Subject: Patrol robot for station halls, with a disinfectant sprayer

Hello,

We supply security equipment to railway stations. Our customers want a wheeled robot that patrols the hall indoors, watches the crowd, checks faces and body temperature, and mists disinfectant behind it as it goes. We expect to sell 100 a year.

It has to drive through staff gates with 600 mm clear width and ride in lifts, so please keep it under 1,150 mm long and 1,450 mm high. With a full tank it should stay below 95 kg. The face and thermal cameras need to sit at least 1.1 m above the floor. One more camera must turn full circle and look from 30 degrees below level to 60 degrees above.

Patrol speed is 0.5 m/s, with 1 m/s as the upper limit. Floors are polished stone, often wet, with ramps of 1:12 and open stairs that it must not go down. It works an 8-hour shift on one charge. Our docks suit 25.6 V packs; their two contacts are 80 mm apart and about 120 mm above the floor.

Please allow for at least 5 litres of disinfectant and 45 minutes of misting per fill, and rate the tank's mounting for 6 kg of liquid. The robot must survive its own mist. If it touches somebody it must stop, and staff must be able to reach an emergency stop from the front and from behind.

We are a small-series machine builder. Two fitters with hand tools will assemble and service it. We can spend about 40,000 euros on tooling in all, and we are aiming at 10,000 euros per robot for parts and labour.

Could you send us a proposal?

Kind regards,
Product manager, station security

**Design reasoning**

## What the hall asks of the machine

I design for 85 kg with a full tank. Similar robots suggest 73 kg dry, but with its 50 Ah battery this one comes to about 79 kg, so the loads use the higher figure.

- Ramp: 85 × 9.81 / 12 = 70 N, or 3.5 N m at each of two 200 mm wheels, plus rolling drag.
- Ramp foot: the end wheels bridge the hollow and the middle ones must follow it down.
- People lean on the head, 1.25 m up, while the gate limits the track.
- The sprayer wets everything behind it.

## Turning in a crowd, driving through a gate

| Layout | At the limits | Verdict |
|---|---|---|
| Two driven wheels amidships, four castors | Turns on the spot within about 565 mm radius | Chosen |
| Driven axle 320 mm further forward | The tail sweeps about 880 mm | Too wide in a crowd |
| Four fixed driven wheels, ±300 mm | Scrubbing at friction 0.6 asks about 10 N m per wheel | Three times the ramp torque |

The body is 500 mm wide, or 536 over the safety edges, which leaves 32 mm a side in the gate. Gearless hub motors give 10 N m, so no reducer is needed. Each has a 10 N m spring-applied brake; together they hold 200 N at the tyres against the ramp's 70 N.

## Tyres that stay down at the ramp's foot

Castors touch the floor 292 mm ahead of the axle and 358 behind. With the front pair on a 1:12 ramp, the axle must drop 292/12 × 358/650 = 13.4 mm. A rigid axle would hang in the air there. The wheels therefore ride on sprung arms with 20 mm of travel each way.

Each spring gives 2.6 N/mm × 50 mm = 130 N at 320 mm from the pivot. The axle is at 250 mm, so this makes 166 N at the tyre; with the wheel's own weight it is about 225 N.

Separate arms would let the body roll. The castors alone resist 384 N × 0.155 m = 60 N m. A 60 × 15 mm tie bar joins the arms, so a side push puts both springs' load on the outer tyre: another 450 N × 0.218 m = 98 N m. Of these 158 N m I count on 150, or 120 N on the head.

## Water at the tail, battery at the front

A tank inside the body would put 6 litres above the electronics. Hung on the tail, it adds 100 mm of length and keeps pump, valve and hoses outside. The 10.8 kg battery stands 198 mm ahead of the axle to balance it.

Six leads pass the tail to the outside, each through its own hole in one rubber grommet. Sponge profiles close the shell seam, and lip seals close hood and tail. Two filtered fans keep the electronics bay under pressure.

## A camera that holds still and yields when pushed

A spur gearbox would need a brake to hold the camera without current. A single-start worm has a lead angle of 4.8 degrees and holds by itself. A push could break its teeth, so the 50-tooth wheel is clamped between friction linings. For pan: 520 N × 2 faces × 17.5 mm × 0.3 = 5.5 N m. One drive design serves pan and tilt, which helps the price. A 1:1 belt takes the tilt to the camera.

| Axis | Needs | Has |
|---|---|---|
| Drive wheel | 3.5 N m and drag | 10 N m, 25 peak |
| Pan | 0.045 kg m² to 60°/s in 0.25 s: 0.2 N m | 2 N m; slips at 5.5 |
| Tilt | 0.5 kg at 40 mm: 0.2 N m | 1.5 N m; slips at 3 |

The pan spindle runs in two 6004 bearings. A 200 N shove on the head bends its 20 mm section, bored 14, with 200 × 459 / 597 = 154 MPa. 6061-T6 would yield at only 1.8 times that, so it is 7075-T6, which yields at about 3.2 times.

## Bodywork on 40,000 euros of tooling

A steel injection mould for one side shell could use up the tooling money. Hand-laminated shells need no such mould but take labour at every robot. Vacuum-formed ABS, 3.5 mm thick, needs simple hollow tools. In return the walls lean (nose 4 degrees, roof 1.5, mast covers 1), corners are round, and openings are routed afterwards.

| Pieces | Material | Process |
|---|---|---|
| Deck, cross members, end beams, battery tray | S235 | Laser, bend, weld, powder coat |
| Rails | S235 box tube | Sawn, welded |
| Spring towers, tail plate, sprayer carrier | S235 | Laser, bend, powder coat |
| Rafters, stays, tilt cheeks | S235 | Laser, bend, zinc |
| Arms, saddles, pivot seats, tie bar | 6061-T6 | Sawn and milled or drilled |
| Wheel drums and covers, pan housing | 6061-T6 | Turned |
| Axles, pivot pins, worms | C45 | Turned; axles and pins ground |
| Worm wheels | Phosphor bronze | Turned, hobbed |
| Electronics trays | 5052-H32 | Laser, bend |
| Shells, tail panels, hood, chin, collar, visor, shroud | ABS | Vacuum formed, routed or drilled |
| Head, camera ball, housing covers, shoulder, pod | PA12 | Sintered, painted |
| Lamp lenses | Resin | Printed |
| Tank | HDPE | Rotationally moulded |
| Tank cradle; nozzle | Stainless 304; 303 | Laser, bend; turned |

Most of the steel stays low in the chassis. Above it, mostly aluminium and plastic save mass where it would tip the robot.

## Power, stopping and cables

The mean draw is estimated at 139 W: 139 × 8 = 1,112 Wh from a pack of 25.6 V × 50 Ah = 1,280 Wh. Battery, motor kits, brakes, drivers, computer, lidar, cameras and safety relay are bought.

The relay cuts two contactors in series, and the brakes close. Its speed monitor trips above 1 m/s ahead, and always above 0.05 in reverse. Unless the sensors report a clear way, it trips above 0.1 m/s ahead. In a turn it holds the tail's swing, 565 mm from the middle, to 0.1 m/s: the wheels, 436 mm apart, may differ by 0.1 × 436 / 565 = 0.077 m/s, so half a turn on the spot takes 18 s. Two drop sensors look at the floor about 500 mm ahead of the front castors.

Motor leads leave through the hollow axles in slack loops. The turning head's cables pass a slip ring.

## Two fitters, hand tools

The chassis comes first, then wheels and arms, posts and trays, hood, and the upper mast, which is built and run on the bench. The sprayer is leak-tested before its shroud goes on. Battery and side shells come last. Four screws free each shell; three free the whole upper mast.

## Check against the brief

| Target | Verdict |
|---|---|
| Gate 600 mm | Met: 536 |
| Length 1,150, height 1,450 | Met: 1,016 and 1,300 |
| 95 kg full | About 85 estimated; to be weighed |
| Face and thermal cameras 1.1 m up | Met: 1,255 mm |
| Checks faces and body temperature | To be tested; how to calibrate the thermal camera behind its window has to be worked out |
| Full circle, −30 to +60 degrees | Met: the slip ring sets the pan no limit, and the tilt's stop slot spans −30 to +60 |
| 0.5 m/s, 1 m/s at most | Drives met: 570°/s × 0.1 m = 0.99 m/s. Patrol at 0.5 stays open until the scanner named below is fitted |
| Ramp 1:12 | Torque met; wet grip to be tested |
| Stop before stairs | To be tested: about 415 mm estimated on wet stone, 500 seen |
| 8 hours | To be tested; 13% reserve, which an ageing pack will use up; it must be replaced before a charge falls short of the shift |
| Dock | 25.6 V pack; contacts 80 apart, 119 high; they sit about 30 mm behind the front safety edge, so docking is to be tested. Please send the dock's drawing: its contacts must reach in under the edge |
| 5 litres, 45 minutes | About 5.8 litres; at 0.1 l/min 58 minutes, to be tested |
| Mounting for 6 kg of liquid | To be tested |
| Survives its mist | To be tested |
| Stops on touch | Missed on the wheel arches, the tank's sides and the upper body, which have no safety edge. On the flanks the edges run up to the arches; if they ended near the corners, 600 mm a side would be bare instead of 208. An edge over an arch must clear the wheel, which stands 3 mm inside the flank; how to carry it there, and on tank and upper body, has to be worked out. At the edges to be tested, also where only the shell backs them: 8.7 mm estimated from 0.1 m/s on level wet stone, 10 available. Down a wet 1:12 ramp it is about 5 + 9 = 14 mm, a miss: creep there must be cut to 0.07 m/s, which needs about 8. The tail's edge is as thick and runs round the shroud's sides: in a swing at 0.1 m/s the 50 ms of delay alone take 5 mm, and an 8 mm edge would give only 4. Backward it needs 3.4 on the level and about 5 down the wet ramp |
| Stops within reach | To be tested: one on the collar's left side, 525 mm in from the front edge; one behind the mast, 404 mm in from the tail and lower than the sprayer's top. A button that is hard to reach must move outward |
| Two fitters, hand tools | To be tried; a jig to guide the magnet rings over their stators has to be worked out |
| 100 a year, 40,000 euros of tooling, 10,000 per robot | Not costed; tools, parts and labour must be quoted before release; formed shells, printed covers, shared drives and bought units serve them |

Weak spots, all still open:

- A side push of more than about 120 N on the head starts to tip the robot. A wider track would help, but it would eat the gate clearance. Against the 200 N shove with an empty tank, supports with safety edges must swing out in the hall to at least (200 × 1.25 − 98) / (79 × 9.81 − 450) = 0.47 m from the middle, as the sprung tyres keep their 450 N. Lengthwise, too, the tyres leave the castors only 79 × 9.81 − 450 = 325 N. With the mass centre over the axle, about 325 × 0.292 = 95 N m toward the nose and 325 × 0.358 = 116 N m toward the tail face the shove's 250, so supports must reach ahead and behind too; how far has to be worked out. At gates and lift doors they fold in, and the limits return, 120 N from the side and about 80 N from behind, so please tell us whether people can be kept clear there; the supports' weight and the risk of tripping have to be worked out, and the shove tried from every side.
- At the ramp's foot the tyres carry only about 165 N each. At friction 0.3 that gives 99 N of grip for a 70 N grade and the drag. If the drag measured on wet stone leaves too little, stronger springs must load the tyres more.
- The safety edges can absorb a stop only from creep speed. Above it, people depend on the sensors. So a safety-rated laser scanner, wired to the safety relay, must find the way clear before the robot goes faster ahead; its place and its field of view have to be worked out, and it will cost money and battery reserve. In reverse the robot always creeps.

The supports, the scanner and the missing edges aren't in the model that follows. Release waits for them, and for the stops at all edges, which must be measured.

design.py (build123d, millimetres) builds the pieces and their assembly, and ends with product, the parts list, where each made piece names the folder of its shop programs. Its other words: bodies: what moves as one, the first standing still; joins: how the copies of a body hold; joints: a tree, each at 0 in the pose drawn; stops: copies that meet at the end of a range; couples: gears, screws, belts and cables; rolls: how it runs on the floor; springs: their two ends; cables: drawn only; order: each copy with the way it comes from, and how far; show: about six seconds of the product at work; along: threaded on before the wire is fixed; carries: the load of its use; yearly: how many are made in a year; spec: the ratings, loads, sizes and flows of such a product; drives: what moves each axis; tools: tool points with their payload. Part 1 of 5:

FILE: design.py
"""Station patrol robot with a disinfectant sprayer. x points forward, y to its left; the origin lies between the drive wheels."""

import math
from functools import cache

from build123d import *


# ---------------------------------------------------------------- geometry helpers

X, Y, Z = Vector(1, 0, 0), Vector(0, 1, 0), Vector(0, 0, 1)
SIDES = (1, -1)  # left, right
UP, DOWN = (Align.CENTER, Align.CENTER, Align.MIN), (Align.CENTER, Align.CENTER, Align.MAX)
FLIP = Rot(180, 0, 0)
HOME = Location()
ACROSS, ASTERN = Plane.XZ, Plane((0, 0, 0), Z, -X)  # side outlines are drawn as (x, z), those on the tail as (z, y)
PITCH = {3: 0.5, 4: 0.7, 5: 0.8, 6: 1, 8: 1.25}
CLEAR = {3: 3.4, 4: 4.5, 5: 5.5, 6: 6.6, 8: 9, 10: 10.5, 12: 12.3, 22: 22.3}


def sin(angle):
    return math.sin(math.radians(angle))


def cos(angle):
    return math.cos(math.radians(angle))


def tan(angle):
    return math.tan(math.radians(angle))


def way(turn, rise):
    """The direction that is turned from x toward y, and rises from the level."""
    return Vector(cos(turn) * cos(rise), sin(turn) * cos(rise), sin(rise))


def facing(origin, normal, x_dir=None):
    """A place whose z is the normal."""
    normal = Vector(normal)
    x_dir = Vector(x_dir or (X if abs(normal.X) < 0.8 else Y))
    return Plane(origin, x_dir - normal * x_dir.dot(normal), normal).location


def on(facet, x=None, y=None, z=None, inset=0, x_dir=None):
    """The place on a facet that has the two coordinates given."""
    point, normal = Vector(facet[0]), way(*facet[1:])
    known = sum(v * n for v, n in zip((x, y, z), normal) if v is not None)
    origin = [(point.dot(normal) - inset - known) / n if v is None else v for v, n in zip((x, y, z), normal)]
    return facing(origin, normal, x_dir)


def both(*places):
    """All the places on the left, then their twins on the right."""
    twin = lambda v: Vector(v.X, -v.Y, v.Z)
    planes = [Plane(at) for at in places]
    return [*places, *(Plane(twin(p.origin), twin(p.x_dir), twin(p.z_dir)).location for p in planes)]


def upright(places):
    """The same places, each with its x level and its y upward."""
    return [facing(at.position, Plane(at).z_dir, Z.cross(Plane(at).z_dir)) for at in places]


def each(places, inner):
    return [at * within for at in places for within in inner]


def grid(dx, dy, z=0):
    return [Pos(a * dx / 2, b * dy / 2, z) for a in SIDES for b in SIDES]


def ring(count, circle, z=0, start=0):
    return [Rot(0, 0, start + 360 * k / count) * Pos(circle / 2, 0, z) for k in range(count)]


def moved(places, z, flip=False):
    return [at * Pos(0, 0, z) * (FLIP if flip else HOME) for at in places]


def whole(half):
    """Corners of an outline that is symmetric about its first axis."""
    return [*half, *((c[0], -c[1], *c[2:]) for c in reversed(half))]


def rounded(corners):
    """A face through corners (u, v) or (u, v, radius)."""
    with BuildSketch() as face:
        Polygon(*[c[:2] for c in corners], align=None)
        for u, v, radius in (c for c in corners if len(c) > 2):
            fillet(face.vertices().sort_by_distance((u, v, 0))[0], radius)
    return face.sketch


def grown(corners, by):
    """The corners of an anticlockwise outline, moved outward."""
    out = []
    for before, corner, after in zip([corners[-1], *corners], corners, [*corners[1:], corners[0]]):
        a, b = (Vector(q[0] - p[0], q[1] - p[1]).normalized() for p, q in ((before, corner), (corner, after)))
        shift = (a + b).cross(Z) * (by / (1 + a.dot(b)))
        out.append((corner[0] + shift.X, corner[1] + shift.Y, *(r + math.copysign(1, a.cross(b).Z) * by for r in corner[2:])))
    return out


def strip(line, thickness):
    """The section of sheet that is bent along a line, with the metal on its left and an inner radius of one thickness."""
    runs = [Vector(q[0] - p[0], q[1] - p[1]).normalized() for p, q in zip(line, line[1:])]
    near, far = [], []
    for point, a, b in zip(line, [runs[0], *runs], [*runs, runs[-1]]):
        shift, turn = Z.cross(a + b) * (thickness / (1 + a.dot(b))), a.cross(b).Z
        radii = [(thickness,), (2 * thickness,)][:: -1 if turn > 0 else 1] if abs(turn) > 1e-6 else [(), ()]
        near.append((*point, *radii[0]))
        far.append((point[0] + shift.X, point[1] + shift.Y, *radii[1]))
    return rounded(near + far[::-1])


def turned(profile):
    """A solid of revolution about z from corners (diameter, z) or (diameter, z, radius)."""
    with BuildPart() as part:
        revolve((ACROSS * rounded([(c[0] / 2, *c[1:]) for c in profile])).faces(), Axis.Z)
    return part.part


def block(corners, low, high, edge=0, plane=Plane.XY):
    """An outline extruded from low to high, with its upper edge rounded."""
    with BuildPart() as part:
        extrude((plane.offset(low) * rounded(corners)).faces(), high - low, dir=plane.z_dir)
        if edge:
            fillet(part.faces().sort_by(Axis(plane.origin, plane.z_dir))[-1].edges(), edge)
    return part.part


def oblong(length, width, radius, x=0, y=0):
    return [(x + a * length / 2, y + b * width / 2, radius) for a, b in ((1, -1), (1, 1), (-1, 1), (-1, -1))]


@cache
def blended(facets, radius, inset=0):
    """A styled body: flat facets (point, turn, rise) on both sides, every edge blended; inset gives a parallel skin."""
    with BuildPart() as body:
        Box(3000, 3000, 3000)
        for (x, y, z), turn, rise in facets:
            for side in SIDES if turn % 180 else (1,):
                normal = way(side * turn, rise)
                split(bisect_by=Plane(Vector(x, side * y, z) - normal * radius, z_dir=normal), keep=Keep.BOTTOM)
        offset(amount=radius - inset, kind=Kind.ARC)
    return body.part


def drill(places, diameter, depth):
    """Holes into the piece being built, down each place's z."""
    with Locations(*places):
        Cylinder(diameter / 2, depth, align=DOWN, mode=Mode.SUBTRACT)


def tap(places, thread, depth):
    """Blind threads, drilled three pitches deeper."""
    drill(places, thread, depth)
    drill(places, thread - PITCH[thread], depth + 3 * PITCH[thread])


def sink(places, thread, depth):
    """Clearance holes, countersunk for ISO 10642."""
    drill(places, CLEAR[thread], depth)
    with Locations(*places):
        Cone(thread / 2, 1.12 * thread, 0.62 * thread, align=DOWN, mode=Mode.SUBTRACT)


def boss(places, diameter, depth):
    with Locations(*places):
        Cylinder(diameter / 2, depth, align=DOWN)


# ---------------------------------------------------------------- sizes: body shells

WALL = 3.5  # formed ABS
BOND = 0.1  # adhesive between two shells
HALF_WIDTH, HALF_LENGTH = 250, 440
WAIST, BELT, TUCK = 215, 180, 140  # heights at which flanks and ends begin to lean
ROOF_FALL, TAIL_LEAN = 25, 27
SKIRT = ((0, HALF_WIDTH, WAIST), 90, 0)
FLANK = ((0, HALF_WIDTH, WAIST), 90, 13)
NOSE = ((HALF_LENGTH, 0, BELT), 4, 25)
NOSE_CORNER = ((406, 226, BELT), 45, 22)
TAIL = ((-HALF_LENGTH, 0, BELT), 177, TAIL_LEAN)
TAIL_CORNER = ((-414, 236, BELT), 135, 25)
TAIL_TUCK = ((*TAIL_CORNER[0][:2], TUCK), 135, -28)
ROOF = ((43, 0, 524), 3.5, 90 - ROOF_FALL)  # crowned 1.5 degrees for draft
HULL = (
    SKIRT, FLANK, NOSE, NOSE_CORNER, TAIL, TAIL_CORNER, ROOF,
    (NOSE[0], NOSE[1], 0), (NOSE_CORNER[0], 45, 0), (TAIL[0], TAIL[1], 0), (TAIL_CORNER[0], 135, 0),
    ((-HALF_LENGTH, 0, TUCK), TAIL[1], -32), TAIL_TUCK, ((0, 0, 35), 90, -87),
)
BLEND = 24
SPLIT, HULL_SPLIT = 0.5, 1  # half of a seam: on the mast, and between the left and the right shell
SEAL_STEM, SEAL_LAP = 3, (20, 1.5)  # a sponge T-profile: the shells squeeze its stem by a third, and its back laps both
HEM_REAR, HEM_FRONT, ARCH_TOP = 85, 146, 205
HEM = [(-322, 70), (-322, HEM_REAR), (-256, 100), (-256, 114, 4), (-149, 114, 4), (-149, 104), (-122, 104),
       (-74, ARCH_TOP, 45), (68, ARCH_TOP, 45), (102, HEM_FRONT), (460, HEM_FRONT), (460, 70)]
PANEL_LOW, PANEL_HIGH = 222, 563
PANEL_WINDOW = [(-460, PANEL_LOW), (-106, PANEL_LOW, 30), (-8, 429, 22), (-215, PANEL_HIGH, 20), (-460, PANEL_HIGH)]
PANEL_LAP = 14  # behind the white frame
PANEL = grown(PANEL_WINDOW, PANEL_LAP)
PANEL_INSET = WALL + BOND
ROOF_OPENING = oblong(470, 172, 12, x=66)
TAIL_OPENING = oblong(240, 152, 8, x=408)  # (z, y), for the sprayer's carrier
TAIL_GASKET = grown(TAIL_OPENING, 8)
SEAM = [on(FLANK, x=x, z=z) for x, z in ((43, 498), (-63, 226))]
SEAM_W, SEAM_DEPTH = 2, 0.8

HOOD_TOP = 637.5
HOOD_SIDE = ((0, 122, HOOD_TOP), 90, 6)
HOOD_FACE = ((181, 0, HOOD_TOP), 0, 30)
HOOD = (((0, 0, HOOD_TOP), 0, 90), HOOD_SIDE, HOOD_FACE, ((-176, 0, HOOD_TOP), 180, 32),
        ((161, 104, HOOD_TOP), 45, 25), ((-162, 108, HOOD_TOP), 135, 25), ((0, 0, 340), 0, -90))
HOOD_BLEND = 14
HOOD_RIM = Plane(Vector(ROOF[0]) + Z, way(0, -ROOF_FALL), way(0, ROOF[2]))  # the shells slide out under it
SCREEN_AT, SCREEN, SCREEN_BODY = on(HOOD_FACE, y=0, z=480, x_dir=Y), (150, 96), (136, 78)
SCREEN_WINDOW = [facing(moved([SCREEN_AT], -WALL / 2)[0].position, HOOD_RIM.z_dir, Y), oblong(139, 68, 4)]  # routed square to the rim
POD_AT = on(HOOD_FACE, y=0, z=575, x_dir=Y)
POD = [(-36, 0), (36, 0), (-2, 38, 5)]  # (up the hood, out of it)
POD_W = 104
POD_SCREWS = [Pos(side * 44, 12, -WALL) * FLIP for side in SIDES]
BAR = (124, 28, 11.5)
BAR_AT = {colour: on(HOOD_SIDE, x=x, z=545 - (x - 36) * tan(ROOF_FALL), x_dir=way(0, -ROOF_FALL)) for colour, x in (("red", -22), ("blue", 92))}
BARS = both(*BAR_AT.values())
LAMP_BOARD, LAMP_HOLES, BOARD_T = (112, 20), [Pos(side * 51, 0) for side in SIDES], 1.6
BAR_SCREWS = moved(LAMP_HOLES, -WALL, flip=True)
LAMP_PLUG = 16  # hole for a lamp board's plug
BUTTONS = {name: Pos(-154, y, HOOD_TOP) for name, y in (("Rear stop button", 68), ("Reset button", 26), ("Power button", -12), ("Release switch", -56))}

CHIN_TOP = 143.5
CHIN_FACE, CHIN_CORNER = ((432, 0, CHIN_TOP), 0, -30), ((412, 205, CHIN_TOP), 45, -22)
CHIN_REAR, CHIN_BLEND = 148, 10
THICKER = {"Chin": 0.08, "Collar": 0.2}  # what their formed walls come out over the nominal, under nuts and screws
CHIN_ARCH, CHIN_ARCH_TOP = oblong(118, 130, 8, x=315, y=175), 102
CONTACTS = both(on(CHIN_FACE, y=40, z=122))
# The two far drop sensors look 18 degrees down, and meet the floor 500 before the castors. With a full tank and 50 ms of delay, a stop from 1 m/s takes
# 265 on dry stone, 415 on wet stone (friction 0.3) and 380 down a dry 1:12 ramp. Slopes are taken at 0.5 m/s: 255 down a wet one.
FAR_DROPS, FAR_DROP_WEDGE, DROP_HEAD, DROP_L = upright(both(on(CHIN_FACE, y=155, z=122))), 12, (18, 3), 16
# At the four corners the sensors stand square to the tucked faces, and meet the floor 150 or more outside the tyres, and 260 behind the rear castors.
CHIN_DROPS = both(on(CHIN_CORNER, y=203, z=122))
VALANCE_AT = facing((0, HALF_WIDTH - WALL, 0), -Y)
VALANCE = [(106, 105, 4), (140, 105, 2), (140, 122, 2), (CHIN_REAR + 4, 122, 2), (CHIN_REAR + 4, HEM_FRONT + PANEL_LAP), (106, HEM_FRONT + PANEL_LAP)]
TAIL_DROP = on(TAIL_TUCK, y=234, z=118, x_dir=Z)

# The body's safety edges switch after 2 and give 10 more; a stop from the creep of 0.1 m/s takes 7.2, and 8.7 on wet stone.
# They run along the flanks up to the wheel arches. The shroud's edge has the same section and runs round its sides, as a turn swings the tail at up to 0.1 m/s;
# backward the creep is 0.05 m/s, and the stop takes 3.4 at most.
BUMPER_Z, BUMPER_H, BUMPER_T, BUMPER_END = 164, 22, 18, 104
TAIL_EDGE_END = -485  # the shroud's side ends just ahead of it
SONARS = [on(FLANK, x=156, z=259), on(FLANK, x=316, z=259), on(NOSE_CORNER, y=213, z=255), on(NOSE, y=45, z=255)]
SONAR, SONAR_L = (40, 16, 7.5), 16  # its bezel, and its barrel
SONAR_WEDGES = {"Sonar": FLANK[2], "Nose sonar": 23, "Tail sonar": 0}  # the bezel takes out the skin's lean, so that the beam is level
HEAD_LAMP_AT = on(NOSE_CORNER, y=203, z=327)
HEAD_LENS = [(301, 373), (352, 336), (410, 336), (410, 288), (376, 290), (322, 325), (301, 353)]
HEAD_LENS_Y, HEAD_LENS_T = 122, 4
FLASH_AT, FLASH = on(FLANK, x=264, z=381, x_dir=way(0, -ROOF_FALL)), [(-46, -9), (36, -9), (28, 9), (-53, 9)]
FLASH_T = 2
NOSE_STRIP_AT, NOSE_STRIP = on(NOSE, y=61.8, z=312, x_dir=way(90 + NOSE[1], 0)), [(-60, -26.5), (58.4, -26.5), (60, 26.5), (-58.4, 26.5)]
TAIL_LENS = [(-306, 424), (-235, 424), (-178, 536), (-217, 560), (-240, 560)]
TAIL_LENS_Y, TAIL_LENS_T = 150, 5.5
TAIL_BOARD_AT = on(FLANK, x=-226, z=487, inset=PANEL_INSET, x_dir=way(0, 90 - TAIL_LEAN))
TAIL_SLOT = [facing(moved([TAIL_BOARD_AT], -WALL / 2)[0].position, Y, Plane(TAIL_BOARD_AT).x_dir), oblong(90, 17.6, 4)]  # lets the light out
TAIL_LAMP_SCREWS = each([TAIL_BOARD_AT], moved(LAMP_HOLES, -WALL - BOARD_T, flip=True))
ISOLATOR_AT = on(TAIL, y=138, z=266, inset=PANEL_INSET)

# ---------------------------------------------------------------- sizes: chassis

DECK_Z, DECK_T, STEEL = 90, 4, 3
DECK_TOP = DECK_Z + DECK_T
SKIRT_Y = HALF_WIDTH - WALL
DECK_WING, AXLE_NOTCH = (-285, -128), (20, 114)  # the notch frees the motor's leads
DECK = whole([(388, 172, 20), (370, 197, 20), (108, 197, 4), (108, 140, 6), (AXLE_NOTCH[0], 140), (*AXLE_NOTCH, 5),
              (-AXLE_NOTCH[0], AXLE_NOTCH[1], 5), (-AXLE_NOTCH[0], 140), (DECK_WING[1], 140, 6),
              (DECK_WING[1], SKIRT_Y - 2 * DECK_T), (DECK_WING[0], SKIRT_Y - 2 * DECK_T), (DECK_WING[0], 197, 6), (-388, 197, 20)])
CHIN = (((0, 0, DECK_Z - WALL), 0, -90), ((0, 225, CHIN_TOP), 90, -8), CHIN_FACE, CHIN_CORNER,
        ((CHIN_REAR - 25, 0, CHIN_TOP), 180, -8), ((0, 0, 200), 0, 90))
RAIL, RAIL_WALL, RAIL_Y = (750, 20, 50), 2, 100
RAIL_TOP = DECK_TOP + RAIL[2]
CROSS_X, CROSS_W, CROSS_TOP, SKIRT_SCREW_Z = 322, 30, 200, 188
SKIRT_SCREWS = [on(SKIRT, x=side * CROSS_X, z=SKIRT_SCREW_Z) for side in SIDES]
BUMPER_LEADS = [on(SKIRT, x=side * 356, z=BUMPER_Z) for side in SIDES]
BEAM_ROOT, BEAM_NOTCH, BEAM_TOP, BEAM_GAP = 345, (388, 48), 174, 6  # the gap between lips and shells takes 3 of forming, 2 of welding and 1 of heat
BEAM_LIPS = {1: ((NOSE, 20, 168), (NOSE_CORNER, 208, 36)), -1: ((TAIL, 20, 182), (TAIL_CORNER, 222, 19))}  # facet, y of the inner end, length
# The sill screw alone locates a shell. The other three clamp shoulder washers to the steel, and under these the shell slides 2 each way.
SILL_SCREW = on(SKIRT, x=-138, z=126)
FLOAT_HOLE, SHELL_SLEEVE, SHELL_WASHER = 10, (6, WALL + 0.1), (17, 1)
CHIN_SCREWS = both(*(Pos(x, y, DECK_Z - WALL) * FLIP for x, y in ((190, 170), (340, 30))))
CASTORS = both(Pos(320, 155, 0), Pos(-330, 155, 0))
CASTOR_D, CASTOR_W, CASTOR_TRAIL, CASTOR_PLATE = 75, 26, 28, (100, 80, 3)
CASTOR_HOLES = (80, 60)  # standard plate of a 75 mm castor, for M8
# The fans draw through filters and keep the bay under pressure; the air leaves by the wheel arches and the visor's vents, away from the mist.
FILTERS, FILTER_T = both(Pos(-200, 45, DECK_TOP)), 10
FANS, FAN, FAN_HOLES = moved(FILTERS, FILTER_T), (60, 25), 50  # standard 60 mm fan frame
GUARD_T, EARTH = 1, Pos(-125, 40, DECK_TOP)
SPEAKERS, SPEAKER_HOLES = both(Pos(-205, 186, DECK_TOP)), 58
BATTERY, BATTERY_X = (200, 170, 200), 198
STRAP_W, STRAP_T, BATTERY_LIP = 60, 1.5, 24
BATTERY_AT = Pos(BATTERY_X, 0, DECK_TOP + STRAP_T)
STRAP_PAD, STRAP_PAD_Y, STRAP_GAP = (50, 25, 6), 66, 4  # the strap squeezes two sponge pads by a third
STRAP_TOP = BATTERY_AT.position.Z + BATTERY[2] + STRAP_GAP
BATTERY_SOCKETS = {name: Pos(-76, y, BATTERY[2]) for name, y in (("plus", -62), ("switch", -24), ("CAN", 24), ("minus", 62))}  # sunk, keyed and touch-proof
BATTERY_WAY = [(0, 0, 60), (0, 400, 0)]  # up by its handle, and out over the left rail
STRAP_SCREWS = both(*(Pos(BATTERY_X + side * 18, RAIL_Y, RAIL_TOP + STRAP_T) for side in SIDES))

# ---------------------------------------------------------------- sizes: hub wheel (z runs outward from the tyre's inner face)

WHEEL_D, TYRE_W, RIM_D = 200, 50, 164
AXLE_Z = WHEEL_D / 2
WHEELS = both(facing((0, 193, AXLE_Z), Y))
BEARING = (20, 42, 12)  # 6004
TIGHT = 0.01  # of a small bearing's seat
HOUSING_D = BEARING[1] - 0.02  # N7
AXLE_D = BEARING[0] - 0.01  # g6: the inner rings slide on by hand
WAVE_WASHER = (BEARING[0] + 0.2, 26, 0.8)  # as fitted; it takes up the tolerances between the two bearings with 100 N
ROTOR_D, CAVITY = 146, 38
ROTOR_BORE, POLES, POLE_T, POLE_GAP = 133, 20, 2, 5  # the magnets, on their back iron
COVER_T, COVER_CIRCLE, SEAL = 6, 155, (35, 5)  # lip seal 20 x 35 x 5
AXLE_FLATS, AXLE_BORE, AXLE_FLANGE, STATOR_CIRCLE = 17, 12.5, (50, 9, 15), 38
AXLE_END, AXLE_DEPTH, AXLE_SHOULDER = -50, 56, CAVITY - WAVE_WASHER[2]
LEAD_SLOT, LEAD_SLOT_Z = (7.5, 4), (-4.5, 15)  # width and floor, and the centres of its ends: each lead sweeps out of the bore through its own
BRAKE_LEAD = (-45, 0)
# Three phases of 1.5 mm2, and twelve cores of 0.08 mm2: diameter, place in the axle's bore, place in the tower's clamp
HUB_LEAD_SIZES = {"motor": (6.5, 2.7, 4), "encoder": (5, -3.4, -4)}
AXLE = [(19, AXLE_END), (AXLE_D, AXLE_END + 0.5), (AXLE_D, 0), (25, 0), (25, AXLE_FLANGE[1]), (AXLE_FLANGE[0], AXLE_FLANGE[1]),
        (AXLE_FLANGE[0], AXLE_FLANGE[2]), (25, AXLE_FLANGE[2]), (25, AXLE_SHOULDER - 0.5), (24, AXLE_SHOULDER), (AXLE_D, AXLE_SHOULDER),
        (AXLE_D, CAVITY + BEARING[2] - 0.5), (19, CAVITY + BEARING[2])]
DRUM_OUT = [(RIM_D - 1, 0), (RIM_D, 0.5), (RIM_D, 42), (RIM_D - 2, 43), (150, 43), (144, 47), (112, 47), (108, 50), (72, 54), (0, 54)]
DRUM_IN = [(ROTOR_D + 2, 0), (ROTOR_D, 1.5), (ROTOR_D, CAVITY), (BEARING[1] + 1, CAVITY), (HOUSING_D, CAVITY + 0.5),
           (HOUSING_D, CAVITY + BEARING[2]), (36, CAVITY + BEARING[2]), (36, 51), (0, 51)]
SPIGOT_D, SPIGOT_H, O_GROOVE = ROTOR_D - 0.05, 6, (143.6, 2, 4.1)  # groove for an O-ring of 1.5 cord
COVER_END = -BEARING[2] - SEAL[1] - 1
COVER_OUT = [(50, COVER_END), (52, COVER_END + 1), (52, -10), (60, -COVER_T), (RIM_D - 1, -COVER_T), (RIM_D, 0.5 - COVER_T), (RIM_D, 0),
             (SPIGOT_D, 0), (SPIGOT_D, SPIGOT_H - 0.5), (SPIGOT_D - 1, SPIGOT_H)]
COVER_IN = [(138, SPIGOT_H), (138, 0), (BEARING[1] + 1, 0), (HOUSING_D, -0.5), (HOUSING_D, -BEARING[2]), (SEAL[0], -BEARING[2]),
            (SEAL[0], COVER_END + 1), (26, COVER_END + 1), (26, COVER_END)]
COVER_SCREWS = moved(ring(6, COVER_CIRCLE), -COVER_T, flip=True)
STATOR_WEB = 3
BRAKE_END, BRAKE_DISC = CAVITY - 1.2, (62.1, 80, 32, 34.5)  # the brake has its own back plate, so its maker sets the air gap; the disc floats between
STATOR_SCREWS = ring(4, STATOR_CIRCLE, AXLE_FLANGE[2] + STATOR_WEB + 4, 45)
# The disc slides on the splines of the brake's hub, which is screwed tight to the drum's floor: 10 N m put 310 N on the teeth, and the screws hold 45 N m.
SPLINES, SPLINE_W, SPLINE_PLAY = 12, 8, 0.1
BRAKE_HUB = (40, BRAKE_DISC[0] - SPLINE_PLAY, 66, BRAKE_DISC[2] - 1.5)  # bore, root, tip, inner end
HUB_SCREWS = moved(ring(4, 52), BRAKE_HUB[3], flip=True)
HUB_THREADS = moved(HUB_SCREWS, BRAKE_HUB[3] - CAVITY)

# ---------------------------------------------------------------- sizes: suspension

ARM_Y, ARM_W, ARM_H = 158, 24, 28
ARM_REACH, SPRING_X = 250, -70  # the pivot lies twice its height ahead, so a tyre's load changes by only half of its driving or braking force
ARM_ENDS = (SPRING_X - 22, ARM_REACH + ARM_H / 2, ARM_H / 2 - 0.5)  # tail, nose, radius of the nose
ARM_LOW = AXLE_Z + AXLE_FLATS / 2
PIVOT_Z, ARM_TOP = ARM_LOW + ARM_H / 2, ARM_LOW + ARM_H
ARMS = [Pos(0, side * ARM_Y, 0) for side in SIDES]
PIVOT = facing((ARM_REACH, 0, PIVOT_Z), Y)
SWING = 4.7  # each way: 20 mm at the wheel; the foot of a 1:12 ramp asks for 13.4
PIN_D, BUSH_D, BUSH_L, BUSH_FLANGE = 12, 16, 11, (22, 1.5)
PIN_PLAY, PIN_L, PIN_GROOVE = 0.08, 48, (9, 1.15)  # the bush closes by 0.04 when it is pressed in
BUSH_OUT = [(BUSH_D - 1, -BUSH_L), (BUSH_D + 0.05, 1 - BUSH_L), (BUSH_D + 0.05, 0), (BUSH_FLANGE[0], 0), BUSH_FLANGE]
BUSH_IN = [(PIN_D, BUSH_FLANGE[1]), (PIN_D, -BUSH_L)]
SEAT, SEAT_GAP, SEAT_FLOOR = (44, 40, 42), ARM_W + 2 * BUSH_FLANGE[1] + 0.2, 12
SEAT_SCREWS = [Pos(ARM_REACH + side * 13, 0, DECK_Z) * FLIP for side in SIDES]
SEAT_KEY_HOLES = each(ARMS, moved(SEAT_SCREWS[1:], WALL))  # in the chin
# The saddle closes on the arm like a bearing cap, so its screws take their full 25 N m. Its slot nips the axle's ground flats with 11 kN.
SADDLE, SADDLE_SLOT, SADDLE_NIP, SADDLE_THREAD = (56, ARM_W, 49.5), BEARING[0] + 0.2, 0.03, 22
SADDLE_SCREWS = [Pos(side * 19, 0, ARM_TOP) for side in SIDES]
# A tie bar under both saddles makes one frame of the arms: they rise together, but the body can't roll on the springs. Pushed from the side, the robot
# puts both springs' load on the outer tyre, and bears 150 N m (120 N on the head) with half a degree of lean; a 15 degree slope asks for 75 N m.
# With one tyre on a ridge the body rolls on the far castors, and the other tyre keeps about 100 N.
TIE_BAR, TIE_TOP = (60, 2 * ARM_Y + ARM_W, 15), ARM_LOW - SADDLE[2]
TIE_BOLTS = moved(SADDLE_SCREWS, TIE_TOP - TIE_BAR[2] - ARM_TOP, flip=True)
SADDLE_THREADS = moved(SADDLE_SCREWS, -ARM_H) + moved(TIE_BOLTS, -TIE_BAR[2])
# 130 N fitted, at 2.6 N/mm: with its own weight a drive wheel carries 225 N on the level, and 165 N at the foot of a 1:12 ramp.
SPRING = dict(wire=3, outer=32, active_coils=13, free_length=135, fitted_length=85)
SPRING_SEAT = (SPRING["outer"] + 1, 3)  # sunk into the arm
SPRING_LOW = ARM_TOP - SPRING_SEAT[1]
SPRING_TOP = SPRING_LOW + SPRING["fitted_length"]
BOLT_HOLE, PAD_D = 14, 22
TOWER_L, TOWER_Y = 180, (111, 133.5, 178)  # its back, the end of its foot, the end of its top
TOWER_SCREWS = [Pos(side * x, 126, DECK_Z) * FLIP for x in (44, 76) for side in SIDES]
GROMMET_D, KEY_HOLE = 28, 16
LEAD_CLAMP, CLAMP_STUD = (22, 14, 11), 6.5
CLAMP_HOLES = [facing((side * 80, TOWER_Y[0] + DECK_T, 165), Y, Z) for side in SIDES]


def swung(x, z, angle):
    """Where a point of the swing arm lies when the wheel has risen by that angle."""
    dx, dz = x - ARM_REACH, z - PIVOT_Z
    return ARM_REACH + dx * cos(angle) + dz * sin(angle), PIVOT_Z - dx * sin(angle) + dz * cos(angle)


def arm_height(x, z, angle):
    """The height over x of the arm's face that lies at z when it is level."""
    x0, z0 = swung(x, z, angle)
    return z0 - (x - x0) * tan(angle)


NUT_FLANGE = 17.9
DROOP_Z = arm_height(SPRING_X - NUT_FLANGE / 2, ARM_LOW, -SWING)
BUMP_Z = arm_height(SPRING_X - PAD_D / 2, SPRING_LOW, SWING)

# ---------------------------------------------------------------- sizes: frame and electrics

MAST_X = -5
MAST = Pos(MAST_X, 0, 0)
POST, POST_PITCH = 25, (160, 120)
PLATE_T = 6
PLATE_TOP = HOOD_TOP - WALL
POST_L = PLATE_TOP - PLATE_T - DECK_TOP
POSTS = each([MAST], grid(*POST_PITCH))
POST_FACE, POST_SIDE = ((pitch + POST) / 2 for pitch in POST_PITCH)
TOP_PLATE = oblong(224, 204, 15)
HOOD_OPENING = [facing((MAST_X, 0, HOOD_TOP - WALL / 2), HOOD_RIM.z_dir), oblong(180, 156, 14)]
HOOD_SCREWS = each([MAST], grid(110, 182, HOOD_TOP))
LOOM_SLOT = (-88, 64, 16)  # x, length, width
RAFTER_L, RAFTER_LEG, RAFTER_FLANGE, RAFTER_DROP = 194, 34, 54, 25
CROWN = math.degrees(math.asin(way(*ROOF[1:]).Y))
FALL = Vector(sin(ROOF[2]), 0, -cos(ROOF[2]) * cos(ROOF[1])).normalized()
RAFTER_AT = Plane(on(ROOF, x=MAST_X - RAFTER_DROP * FALL.Z, y=POST_SIDE, inset=WALL).position, FALL, FALL.cross(Y)).location
RAFTERS = [RAFTER_AT, both(RAFTER_AT)[1] * Rot(0, 0, 180)]
RAFTER_SCREWS = [facing((side * POST_PITCH[0] / 2 / FALL.X, STEEL, -RAFTER_DROP), Y) for side in SIDES]
STAY_AT, STAY_W, STAY_Z = Pos(MAST_X - POST_PITCH[0] / 2, 0, 0), 24, (470, 504, 530)  # foot, end of its flange, top
STAY_SCREWS = [facing((0, POST_SIDE + DECK_T, z), Y) for z in (480, 496)]
FLANK_SCREW = on(FLANK, x=0, z=514)
SHELL_SCREWS = [*SKIRT_SCREWS, STAY_AT * FLANK_SCREW]
TRAY_T = 4
POWER_TRAY = facing((MAST_X - POST_FACE - TRAY_T, 0, 0), -X, -Y)  # its y is the height
POWER_TRAY_SIZE, POWER_TRAY_HOLES = (276, 222, 530), (230, 520)
COMPUTER_TRAY = facing((MAST_X + POST_FACE + TRAY_T, 0, 0), X, Y)
COMPUTER_TRAY_SIZE, COMPUTER_TRAY_HOLES, TRAY_TONGUE = (224, 344, 500), (353, 491), (140, 36)  # the tongue rises between the rafters
DRIVER, DRIVERS = (96, 74, 33), [Pos(-side * 66, 276) for side in SIDES]
COMPUTER, COMPUTER_AT = (164, 116, 55), Pos(0, 426)
NETWORK, NETWORK_AT = (112, 84, 28), COMPUTER_AT * Pos(0, 0, -TRAY_T) * FLIP * Rot(0, 0, 90)
INERTIAL, INERTIAL_AT = (40, 40, 20), Pos(MAST_X, 0, DECK_TOP)
FUSE, FUSE_AT = (44, 30, 24), facing((0, -POST / 2, 290), -Y, Z)  # on the right front post, next to the battery; the charge diode sits on the left one
AMPLIFIER, RESERVE = (56, 56, 24), (56, 56, 36)
AMPLIFIER_AT, RESERVE_AT = (Pos(-270, side * 42, DECK_TOP) * Rot(0, 0, 90) for side in SIDES)
DECK_UNITS = ((INERTIAL_AT, INERTIAL), (AMPLIFIER_AT, AMPLIFIER), (RESERVE_AT, RESERVE))
FOOT, FOOT_T, SOCKET = 12, 3, (12, 8, 4)  # mounting ears and sockets of the bought units
DIN_L, DIN_AT = 250, Pos(0, 368)
DIN = (35, 7.5, 27, 1)  # top-hat rail EN 60715: width, height, back, thickness
DIN_SCREWS = [DIN_AT * Pos(side * 116, 0, DIN[3]) for side in SIDES]
DIN_NOSE = 22.5  # half of the standard 45
DIN_UNITS = {"Charge fuse": ((10, 80, 62), [-105]), "Charge relay": ((18, 84, 62), [-88]), "Contactor": ((36, 84, 62), [-60, -22]),
             "Terminal block": ((44, 92, 42), [20]), "Converter": ((35, 90, 58), [62]), "Safety relay": ((27, 96, 112), [95])}
SPEED_INPUTS = [Pos(0, -side * 10, DIN_UNITS["Safety relay"][0][2]) for side in SIDES]
MOTION_BOARD, MOTION_AT, STANDOFF = (170, 84), Pos(0, 468), 12
MOTION_HOLES = [Pos(x, side * 37) for x in (-80, 0, 80) for side in SIDES]
MOTION_PLUGS = {"supply": (-68, -34), "safety": (-56, -34), "drivers": (-42, -34), "host": (-27, -34), "charge": (-13, -34), "deck": (20, -34), "sprayer": (50, -34),
                "left": (-61, 34), "pan": (-22, 34), "tilt": (21, 34), "hood": (43, 34), "right": (63, 34)}
STANDOFF_D = 4.2
CLINCH = {4: (5.4, 7.9, 2), 5: (6.4, 8.7, 2), 6: (8.7, 11, 4)}  # thread: hole, body, height
CLINCH_SHANK, STUD_L = 0.9, 12

TAIL_PLATE_FACE = (TAIL[0], 180, TAIL_LEAN)
TAIL_PLATE_INSET = 12
TAIL_LEG_X, TAIL_FOOT_X, TAIL_SHELF_Z, TAIL_TAB_Z = -384, -350, 550, 586
TAIL_WIDTHS = (90, 190, 140)  # leg, plate, shelf
TAIL_FOOT_SCREWS = both(Pos(-361, 28, DECK_Z) * FLIP)
TAIL_TAB_SCREWS = both(facing((MAST_X - POST_FACE - STEEL, POST_PITCH[1] / 2, 574), -X))


def on_tail(z, y=0, out=0):
    """A place on the tail plate's outer face: x up the slope, z outward."""
    return on(TAIL_PLATE_FACE, y=y, z=z, inset=TAIL_PLATE_INSET, x_dir=way(0, 90 - TAIL_LEAN)) * Pos(0, 0, out)


# ---------------------------------------------------------------- sizes: mast (x from its own axis)

SKIN = 3  # head, camera ball and soffit
DRAFT, FORMED_R, COVE, TRIM = 1, 6, 2, 15  # collar and visor widen downward and have round edges
MAST_W, MAST_R = 230, 45
COLLAR_TOP, BAND_TOP, SHOULDER_TOP = 802, 894, 922
COLLAR_GAPS = (0.5, 0.15)  # the collar hangs from its visor: the gap over the hood, and the adhesive under the visor
COLLAR = whole([(171, MAST_W / 2, 100), (-127, MAST_W / 2, MAST_R)])
STEM = whole([(57, 32, 20), (-46, 125), (-200, 125)])  # what stands between the collar's foot and its visor
VISOR_OPENING, SOFFIT_OPENING = oblong(150, 128, 14, x=-12), whole([(48, 24, 8), (-40, 100, 8), (-112, 100, 30)])
SLOT_Z, PLINTH = (665, 762), (12, 3)  # the lidar's plinth: how far it stands back, and its height
VENTS, VENT = [Pos(150, 7 * k, COLLAR_TOP) for k in range(-4, 5)], (18, 2)
STOP_AT = on(((0, MAST_W / 2, COLLAR_TOP), 90, DRAFT), x=-62, z=704)  # free on all sides, and in sight from ahead and behind
LIDAR_AT, LIDAR_D, LIDAR_BASE, LIDAR_H = Pos(109, 0, SLOT_Z[0]), 92, 14, 82
LIDAR_SCREWS = [LIDAR_AT * Pos(18, side * 26, -WALL) * FLIP for side in SIDES]
LIDAR_KEY_HOLES = each([MAST], [Pos(at.position.X, at.position.Y, HOOD_TOP) for at in LIDAR_SCREWS])  # in the hood
LIDAR_LEAD = on(((STEM[0][0], 0, COLLAR_TOP), 0, DRAFT), y=0, z=SLOT_Z[0] + 8)
BAND, BAND_T, BAND_SEAM = oblong(254, MAST_W, MAST_R), 2, 50
BAND_LIP, BAND_PLAY = 2.5, 0.2  # the pan plate and a lip on the shoulder guide the band
EYE_Z, EYE_D, EYE_H = 852, 64, 7
EYES = [facing((x * BAND[0][0], y * MAST_W / 2, EYE_Z), (x, y, 0)) for x, y in ((1, 0), (0, 1), (-1, 0), (0, -1))]
BAND_SCREW = (18, 34)  # beside and above each eye
BAND_SCREWS = each(upright(EYES), [Pos(side * BAND_SCREW[0], BAND_SCREW[1]) for side in SIDES])
MICROPHONE_AT = Pos(92, 0, SHOULDER_TOP)
TUBE_D, TUBE_WALL = 80, 3
FLANGE_D, FLANGE_T, FLANGE_CIRCLE = 150, 8, 130  # six M8
MAST_BOLTS = ring(6, FLANGE_CIRCLE, PLATE_TOP + FLANGE_T)
TUBE_TOP, HOUSING_LOW, LOWER_BEARING = COLLAR_TOP - 18, 744, 754
TUBE_SEAT = 75  # bored
PLUG_D = TUBE_SEAT - 0.1
HOUSING_OUT = [(PLUG_D - 2, HOUSING_LOW), (PLUG_D, HOUSING_LOW + 1), (PLUG_D, TUBE_TOP), (90, TUBE_TOP), (90, COLLAR_TOP - 0.5), (89, COLLAR_TOP)]
HOUSING_IN = [(BEARING[1] + 1, COLLAR_TOP), (HOUSING_D, COLLAR_TOP - 0.5), (HOUSING_D, COLLAR_TOP - BEARING[2]), (36, COLLAR_TOP - BEARING[2]),
              (36, LOWER_BEARING + BEARING[2]), (HOUSING_D, LOWER_BEARING + BEARING[2]), (HOUSING_D, HOUSING_LOW + 0.5), (BEARING[1] + 1, HOUSING_LOW)]
# The spacer is faced to 0.02 over the housing's shoulders as measured: the lock nut clamps the inner rings through it, and no load passes the balls.
BEARING_GAP, SPACER_BORE = COLLAR_TOP - LOWER_BEARING - 2 * BEARING[2], BEARING[0] + 0.2
SPACER_END = [(SPACER_BORE, 0.5), (SPACER_BORE + 1, 0), (26, 0), (26, 2), (35, 2)]  # its collar centres it in the housing
# A key reaches the three tube screws through plugged holes in the visor. With them out, all that stands over the hood lifts off as one,
# and lays open the stop button, the slip ring and the hood's screws.
TUBE_SCREW_Z, VISOR_WALLS, PLUG_HOLE = 773, {0: COLLAR[0][0], 90: MAST_W / 2, 180: -COLLAR[1][0]}, 12
TUBE_SCREWS = [Rot(0, 0, angle) * facing((TUBE_D / 2, 0, TUBE_SCREW_Z), X) for angle in VISOR_WALLS]
VISOR_PLUGS = [Rot(0, 0, angle) * on(((wall, 0, COLLAR_TOP), 0, DRAFT), y=0, z=TUBE_SCREW_Z) for angle, wall in VISOR_WALLS.items()]
PAN_PLATE, PAN_PLATE_T = [(x, y, 90) for x, y, _ in grown(BAND, -BAND_T - 2 * BAND_PLAY)], 5
PAN_FLOOR = COLLAR_TOP + PAN_PLATE_T
HOUSING_SCREWS = ring(4, 72, PAN_FLOOR, 45)
VISOR_SCREWS = both(*(Pos(x, 75, COLLAR_TOP - WALL) * FLIP for x in (-30, -90)))
PILLAR_L, PILLARS = 115, ring(4, 120, PAN_FLOOR)
CROWN_D, SHOULDER_WALL = 152, 3.5
BAND_LOOM = [Pos(-72, -36, PAN_FLOOR)]
SLIP_PLATE = (10, 62, 4)  # bore, outside, thickness
SLIP_PLATE_SCREWS = moved(ring(3, 53), HOUSING_LOW - SLIP_PLATE[2], flip=True)
SLIP_AT, SLIP_BODY, SLIP_FLANGE, SLIP_ROTOR = Pos(0, 0, HOUSING_LOW - SLIP_PLATE[2]), (22, 42), (44.5, 2.4), (7.8, 8.7)  # standard 22 mm capsule
SLIP_SCREWS = moved(ring(3, 35, start=60), -SLIP_FLANGE[1], flip=True)
SLEEVE_Z, SLEEVE_L = HOUSING_LOW + 0.5, 10  # it turns the slip ring's rotor

# ---------------------------------------------------------------- sizes: worm drive (z is the wheel's axis, the worm lies along x)

MODULE, TEETH, WORM_PITCH_D, FACE_W, BACKLASH = 1, 50, 12, 8, 0.03
LEAD_ANGLE = math.degrees(math.asin(MODULE / WORM_PITCH_D))
WHEEL_PITCH_D, LEAD = MODULE * TEETH / cos(LEAD_ANGLE), math.pi * MODULE / cos(LEAD_ANGLE)
WORM_WHEEL_D = WHEEL_PITCH_D + 2 * MODULE
CENTRES = (WHEEL_PITCH_D + WORM_PITCH_D) / 2
WORM_D, WORM_ROOT, WORM_L, GROOVE_TIP = WORM_PITCH_D + 2 * MODULE, WORM_PITCH_D - 2.5 * MODULE, 16, 0.66
DRIVE_H, MOTOR_X, STEADY_X = 25, -36, 20
BRACKET_LEG, BRACKET_FLOOR, BRACKET_EAR, BRACKET_RELIEF = 6, 5, 24, 32
MOTOR, MOTOR_L, MOTOR_HOLES, MOTOR_THREAD, MOTOR_PILOT, MOTOR_SHAFT = 42, 52, 31, 4.5, 22, (5, 19)  # NEMA 17
STEADY = (5, 16, 5, 18, 1)  # F625: bore, outside, width, flange, its thickness
WORM_AT = facing((0, CENTRES, 0), X, -Y)
THRUST_WASHER = (MOTOR_SHAFT[0] + 0.2, 14, 2)  # takes the worm's thrust off the motor's bearings; it is lapped to leave the hub 0.02 of float
WORM_HUB = (MOTOR_X + 2 + THRUST_WASHER[2] + 0.02, -15)
WORM = [(WORM_D - 1, WORM_HUB[0]), (WORM_D, WORM_HUB[0] + 0.5), (WORM_D, WORM_HUB[1]), (9, WORM_HUB[1]), (9, -WORM_L / 2), (WORM_D, -WORM_L / 2),
        (WORM_D, WORM_L / 2), (6.5, WORM_L / 2), (6.5, STEADY_X - STEADY[4]), (STEADY[0], STEADY_X - STEADY[4]), (STEADY[0], STEADY_X + 4), (STEADY[0] - 1, STEADY_X + 4.5)]
WORM_BORE = 15.5
WORM_SCREW = facing((WORM_D / 2, 0, WORM_HUB[0] + 6), X)
MOTOR_SCREWS = each([WORM_AT], grid(MOTOR_HOLES, MOTOR_HOLES, MOTOR_X + BRACKET_LEG))
# The bracket swings on a countersunk screw. An eccentric in its slot moves the worm 0.5 each way, and sets the play to 0.1 degree.
DRIVE_PIVOT, DRIVE_SETTER = (Pos(x, CENTRES + 14.5, BRACKET_FLOOR - DRIVE_H) for x in (-21, 13.5))
ECCENTRIC, ECCENTRIC_H, THROW = (7.1, 2.5), 6, 0.8  # its shank, its hexagon's height
SETTER_SLOT, SETTER_SLOT_AT = (10.5, ECCENTRIC[0] + 0.05), DRIVE_SETTER * Pos(-THROW, 0)
MAGNET, HOME_GAP, HOME_HEAD = (4, 2), 1.5, 1.5
HUB_LOW, HUB_FLANGE, HUB_TOP, TILT_HUB = -20.5, 8, 18, 20
WHEEL_SCREW = facing((TILT_HUB / 2, 0, (HUB_FLANGE + HUB_TOP) / 2), X)
PAN_DRIVE = Pos(0, 0, PAN_FLOOR + DRIVE_H)
# The pan wheel is held between two linings by 520 N from two disc springs. It slips at 5.5 N m, or 30 N on the lens barrel: 220 N on the worm.
WHEEL_BORE, CLUTCH_D, LINING_T, CLUTCH_T, CLUTCH_FLAT = 26, 44, 1, 2, 1.5
DISC_SPRING, CLUTCH_NUT = (25.4, 50, 1.25, 2.63), (25, 38, 7)  # DIN 2093 C 50 with its fitted height; KM5 on M25 x 1.5
# The tilt wheel has the same clutch on a hub of its own, set to 280 N. It slips at 3 N m, or 37 N on the barrel; the belt is rated for 3.4.
TILT_DISC_SPRING = (*DISC_SPRING[:3], 2.74)
LININGS_Z = (FACE_W / 2, -FACE_W / 2 - LINING_T)
CLUTCH_Z, CLUTCH_STEP, WHEEL_SEAT_Z = LININGS_Z[1] - CLUTCH_T, LININGS_Z[0] + LINING_T, LININGS_Z[1] + 0.5
WHEEL_SEAT = [(CLUTCH_NUT[0], WHEEL_SEAT_Z), (WHEEL_BORE - 0.03, WHEEL_SEAT_Z + 0.5), (WHEEL_BORE - 0.03, CLUTCH_STEP), (CLUTCH_D, CLUTCH_STEP)]
CLUTCH_HUB = [(CLUTCH_NUT[0] - 2, HUB_LOW), (CLUTCH_NUT[0], HUB_LOW + 1), *WHEEL_SEAT, (CLUTCH_D, HUB_FLANGE), (TILT_HUB, HUB_FLANGE), (TILT_HUB, HUB_TOP - 0.5), (TILT_HUB - 1, HUB_TOP)]

# ---------------------------------------------------------------- sizes: pan housing, tilt camera and head

PLATFORM_Z, PLATFORM_T = 930, 6
PLATFORM_TOP = PLATFORM_Z + PLATFORM_T
SPINDLE_BORE, SPINDLE_LOW, SPINDLE_D, PILOT_D = 14, LOWER_BEARING - 7, 25, 22
LOCK_NUT, RELIEF = (BEARING[0], 32, 6), (18.4, LOWER_BEARING - 0.5, LOWER_BEARING + 1.5)  # KM4 on M20 x 1
SPINDLE = [(18.6, SPINDLE_LOW), (AXLE_D, SPINDLE_LOW + 0.7), (AXLE_D, COLLAR_TOP), (SPINDLE_D - 1, COLLAR_TOP), (SPINDLE_D, COLLAR_TOP + 0.5),
           *((d, PAN_DRIVE.position.Z + z) for d, z in WHEEL_SEAT), (CLUTCH_D, PLATFORM_Z - 12), (48, PLATFORM_Z - 12), (48, PLATFORM_Z),
           (PILOT_D - 0.2, PLATFORM_Z), (PILOT_D - 0.2, PLATFORM_Z + 2.5), (PILOT_D - 1.2, PLATFORM_Z + 3)]
SPINDLE_SCREWS = ring(4, 39, PLATFORM_TOP, 45)
PAN_MAGNET = Pos(0, -42, PLATFORM_Z) * FLIP  # beyond the clutch, so that home is found again after a slip
PAN_HOME = PAN_MAGNET * Pos(0, 0, HOME_GAP + HOME_HEAD) * FLIP
FLAT = 0.5  # depth of the flats under set screws
COLUMN, COLUMN_R, COLUMN_LOW, COLUMN_SEAM = 156, 35, 928, -36
COLUMN_WALL = 2  # sintered
CAP, CAP_R, CAP_Z = 174, 42, (1087, 1137)
CAP_NOTCH, NECK_STANDOFF = oblong(96, 78, 6), (7.1, 8)  # the standoffs rise through the notch
PLATFORM = oblong(COLUMN - 2 * COLUMN_WALL, 146, 34)
COLUMN_SCREWS = both(*(facing((end * COLUMN / 2, 24, PLATFORM_Z + PLATFORM_T / 2), X * end) for end in SIDES))
TILT_X, TILT_Z, TILT_POSE, TILT_RANGE = 97, 1030, 5, (-30, 60)
BALL_D, BALL_W, BARREL_D, BARREL_L = 108, 74, 72, 82
BALL_AT = Pos(TILT_X, 0, TILT_Z) * Rot(0, -TILT_POSE, 0)
BALL_BAR = (24, BALL_W, 18)  # a screw through both its walls draws the shaft against the side of its bore
BALL_SCREW = facing((-BALL_BAR[0] / 2, 0, 0), -X)
HOME_R, STOP_R = 34, 22  # in the ball's left side: the home magnet, met whenever the camera is level, and the arc in which the stop screw runs
TILT_MAGNET = facing((-HOME_R, BALL_W / 2, 0), Y)
TILT_HOME = facing((TILT_X - HOME_R, BALL_W / 2 + HOME_GAP + HOME_HEAD, TILT_Z), -Y)
ZOOM_D, ZOOM_SCREW = 46, Pos(50, 0, BARREL_D / 2)  # the screw holds the camera level
ZOOM_THREAD = facing((0, ZOOM_D / 2, ZOOM_SCREW.position.X), Y)
TURRET_OUT = [(129, 50), (128, TILT_X - 9), (121.2, TILT_X - 9), (120.6, TILT_X + 12, 14), (102, TILT_X + 25, 4), (0, TILT_X + 25)]
TURRET_IN = [(125, 48), (124, TILT_X - 11), (117, TILT_X - 11), (116.6, TILT_X + 11, 12), (101, TILT_X + 23), (0, TILT_X + 23)]
BELT_PITCH, PULLEY_TEETH, PULLEY_D, BELT_L, PULLEY_W = 3, 32, 30, 264, 9  # 3MGT
BELT_T, BELT_DIP, IDLER, IDLER_SLOT = 1.2, 9, (6, 13, 5), 8  # a 686 bearing in a slot bends the upper run by that angle

BELT_SPAN = (BELT_L - BELT_PITCH * PULLEY_TEETH) / (1 + 1 / cos(BELT_DIP))
CROSS_SHAFT_X, BELT_KINK = TILT_X - BELT_SPAN, (PULLEY_D / cos(BELT_DIP) - BELT_SPAN * tan(BELT_DIP)) / 2
CHEEK_Y, SHAFT_D, SHAFT_L = 48, 8, 110
TILT_HOME_NUT, TILT_STOP = (facing((TILT_X - radius, CHEEK_Y + STEEL, TILT_Z), Y) for radius in (HOME_R, STOP_R))
# Three turned spacers, spigoted in reamed holes, hold the cheeks parallel and their bearings in line whatever the bends do; the feet have wide holes.
CHEEK_SPACERS = [facing((x, 0, z), Y) for x, z in ((32, 965), (40, 1105), (-40, 1085))]
CHEEK_SPACER_D, CHEEK_SPIGOT, WIDE_WASHER = 12, (8, STEEL - 0.4), (4.3, 12, 1)
CHEEK_SPACER = [(CHEEK_SPIGOT[0] - 0.8, CHEEK_Y + CHEEK_SPIGOT[1]), (CHEEK_SPIGOT[0] - 0.02, CHEEK_Y + CHEEK_SPIGOT[1] - 0.4), (CHEEK_SPIGOT[0] - 0.02, CHEEK_Y), (CHEEK_SPACER_D, CHEEK_Y)]
SPACER_THREADS = moved([HOME, FLIP], CHEEK_SPACER[0][1])
SHAFT_WASHER = (SHAFT_D + 0.2, 10.5, 0.8)  # as fitted: it keeps a shaft on its left bearing, and takes up 0.5 each way at the right one
TILT_BEARING = (SHAFT_D, 16, 5, 18, 1.1)  # F688
SHAFT_GROOVE, SHAFT_FLAT = (6, 0.75), (-46, 20)
CLIP_Y, SHAFT_SHIFT = CHEEK_Y + STEEL + TILT_BEARING[4], SHAFT_WASHER[2] / 2
SHAFTS = [BALL_AT * facing((0, 0, 0), Y, -X), facing((CROSS_SHAFT_X, 0, TILT_Z), Y, Z)]
PULLEY_Y = -42
BELT_AT = Pos(TILT_X - BELT_SPAN / 2, PULLEY_Y, TILT_Z)
IDLER_AT = BELT_AT * facing((0, -IDLER[2] / 2, BELT_KINK + (IDLER[1] / 2 + BELT_T) / cos(BELT_DIP)), Y, Z)
IDLER_FOOT = IDLER[2] / 2 - CHEEK_Y - PULLEY_Y
IDLER_POST = [(IDLER[0] - 0.6, IDLER[2]), (IDLER[0] + TIGHT / 2, IDLER[2] - 0.3), (IDLER[0] + TIGHT / 2, 0), (8, 0), (8, IDLER_FOOT)]  # screwed from outside the cheek
TILT_DRIVE = facing((CROSS_SHAFT_X, CHEEK_Y - DRIVE_H, TILT_Z), -Y, Z)
DRIVE_KEY_HOLES = ((DRIVE_PIVOT, 10), (DRIVE_SETTER, 18))  # in the right cheek: the mesh is set with the frame closed
CHEEK_WINDOWS = ((56, 56, 1084), (40, 40, 980))  # length, height, z
CHEEK_SCREWS = [Pos(side * 30, 64, PLATFORM_TOP + STEEL) for side in SIDES]
NECK_D, NECK_FLANGE, HEAD_Z = 88, (128, 5), 1210
NECK_SCREWS = grid(86, 68, CAP_Z[1] + NECK_FLANGE[1])
NECK_GROOVE, NECK_GROOVE_W = 76, SKIN + 0.4
HEAD_PIN, HEAD_PIN_AT = (3, 8), facing((0, NECK_GROOVE / 2, HEAD_Z + NECK_GROOVE_W / 2), Y)  # it gives the head its heading
COVER_PINS = [Pos(end * 57, 0, CAP_Z[1] + NECK_FLANGE[1]) for end in SIDES]  # their tips hold the tops of the covers
NECK_OUT = [(NECK_FLANGE[0], CAP_Z[1]), (NECK_FLANGE[0], CAP_Z[1] + NECK_FLANGE[1] - 1), (NECK_FLANGE[0] - 2, CAP_Z[1] + NECK_FLANGE[1]), (100, CAP_Z[1] + NECK_FLANGE[1]),
            (NECK_D, CAP_Z[1] + 28), (NECK_D, HEAD_Z), (82, HEAD_Z), (82, HEAD_Z + 6.5), (81, HEAD_Z + 7)]
NECK_IN = [(81, CAP_Z[1]), (80, CAP_Z[1] + 0.5), (80, HEAD_Z - 6), (66, HEAD_Z - 6), (66, HEAD_Z + 7)]
HEAD, HEAD_R = (126, 150, 90), 9
HEAD_SCREWS = [facing((x * 48, 6, HEAD_Z + z), Y) for x in SIDES for z in (14, HEAD[2] - 14)]
HEAD_CAMERAS = both(Pos(0, 40, HEAD_Z + 20))
HEAD_CAMERA, WINDOW_D = (80, 52, 50), 42
HEAD_CAMERA_SCREWS = [Pos(side * 28, 55, HEAD_Z + 15) * FLIP for side in SIDES]
HEAD_WINDOWS = both(facing((HEAD[0] / 2, 40, HEAD_Z + HEAD[2] / 2), X))

# ---------------------------------------------------------------- sizes: sprayer

LATTICE_T, CARRIER_Y, CARRIER_Z, CRADLE_X = 2, 72, (296, 518), -383
LATTICE_PITCH, LATTICE_BAR = 40, 6
CARRIER_SCREWS = [on_tail(z, side * 36, LATTICE_T) for z in (322, 492) for side in SIDES]
TAIL_GROMMET = on_tail(352, out=LATTICE_T)
TAIL_LEADS = dict(zip(("router", "level", "sonars", "edge", "valve", "pump"), zip((4, 2, 3, 2.5, 3, 3), ring(6, 15))))  # diameter, and place in the grommet
HANDLE = (-338, -309, 606)
ROUTER, ROUTER_AT = (74, 2 * (CARRIER_Y - LATTICE_T), 292), Pos(-344, 0, 426)
ROUTER_SCREWS = both(*(facing((x, CARRIER_Y, z), Y) for x, z in ((-323.5, 598), (-350, 512))))
AERIAL_TAB = (-302, -278)
AERIALS = both(Pos(sum(AERIAL_TAB) / 2, 58, 560))
TANK_Z, TANK_WALL, TANK_BLEND, TANK_Y = 385, 4.5, 14, 100
WELL_NUT, BUSHING, STEM_D = (9.6, 14, 3), (16, 21, LATTICE_T), 12  # hole, flange, its thickness; what is pushed into a bushing
TANK_FRONT, CRADLE_END, CRADLE_TOP = CRADLE_X - LATTICE_T - WELL_NUT[2], -471, 540
TANK_SCREWS = both(facing((CRADLE_X, 79, 528), X))
TANK_ROOF = ((-486, 0, 720), 0, 52)
TANK = (((-518, 0, 0), 180, 0), ((-518, 0, 632), 180, 24), ((-518, 0, 420), 180, -TANK_ROOF[2]), ((TANK_FRONT, 0, 0), 0, 0), ((0, 0, TANK_Z), 0, -90),
        ((0, TANK_Y, 0), 90, 0), TANK_ROOF, ((-450, TANK_Y, 620), 76, 33))
GRIP, GRIP_Y = [(-410, 588, 12), (-410, 630, 12), (-456, 666, 12), (-454, 620, 14)], 54
FILLER_AT, FILLER_D = on(TANK_ROOF, x=-440, y=0), 40
TANK_PORTS = [Pos(-454, y, TANK_Z - LATTICE_T) * FLIP for y in (0, 36)]  # outlet and drain
TAP, TAP_BORE, TAP_SPOUT = (15, 66), 6, facing((-32, 0, 57), -X)  # the drain tap hangs through a slot in the shroud, and pours behind the bumper
TAP_SLOT_W, TAP_SLOT_H = TAP[0] + 1, 100
TAP_SLOT_END = TANK_PORTS[1].position - X * TAP_SLOT_W / 2
LEVEL_AT = facing((-413, -TANK_Y - BUSHING[2], 415), -Y)
BUSHINGS = [*TANK_PORTS, LEVEL_AT]
SHROUD_SIDE, SHROUD_BROW = ((-540, 104, 0), 93, 0), ((-540, 0, 640), 180, 24)
SHROUD = (((-540, 0, 0), 180, 0), SHROUD_BROW, ((-540, 0, 405), 180, -54), ((-500, 0, 724), 180, 87), SHROUD_SIDE, ((-540, 104, 645), 95, 30), ((-300, 0, 0), 0, 0))
SHROUD_BLEND, SHROUD_FRONT = 20, -387
SHROUD_CUT = [(-484, 760), (-484, 382, 70), (-370, 382), (-370, 760)]
SHROUD_SCREWS = [on(SHROUD_SIDE, x=x, z=366) for x in (-404, -432)]
BROW_SCREWS = both(on(SHROUD_SIDE, x=-496, z=600))
TAIL_EDGE_AT, TAIL_SONARS = on(SHROUD[0], y=0, z=428), upright(both(on(SHROUD[0], y=45, z=460)))  # they guard the overhang
WELL_NUTS = moved(TANK_SCREWS, -LATTICE_T) + moved(BROW_SCREWS, -WALL)
CRADLE_SCREWS = both(*(facing((CRADLE_X - LATTICE_T, 87, z), -X) for z in (410, 500)))
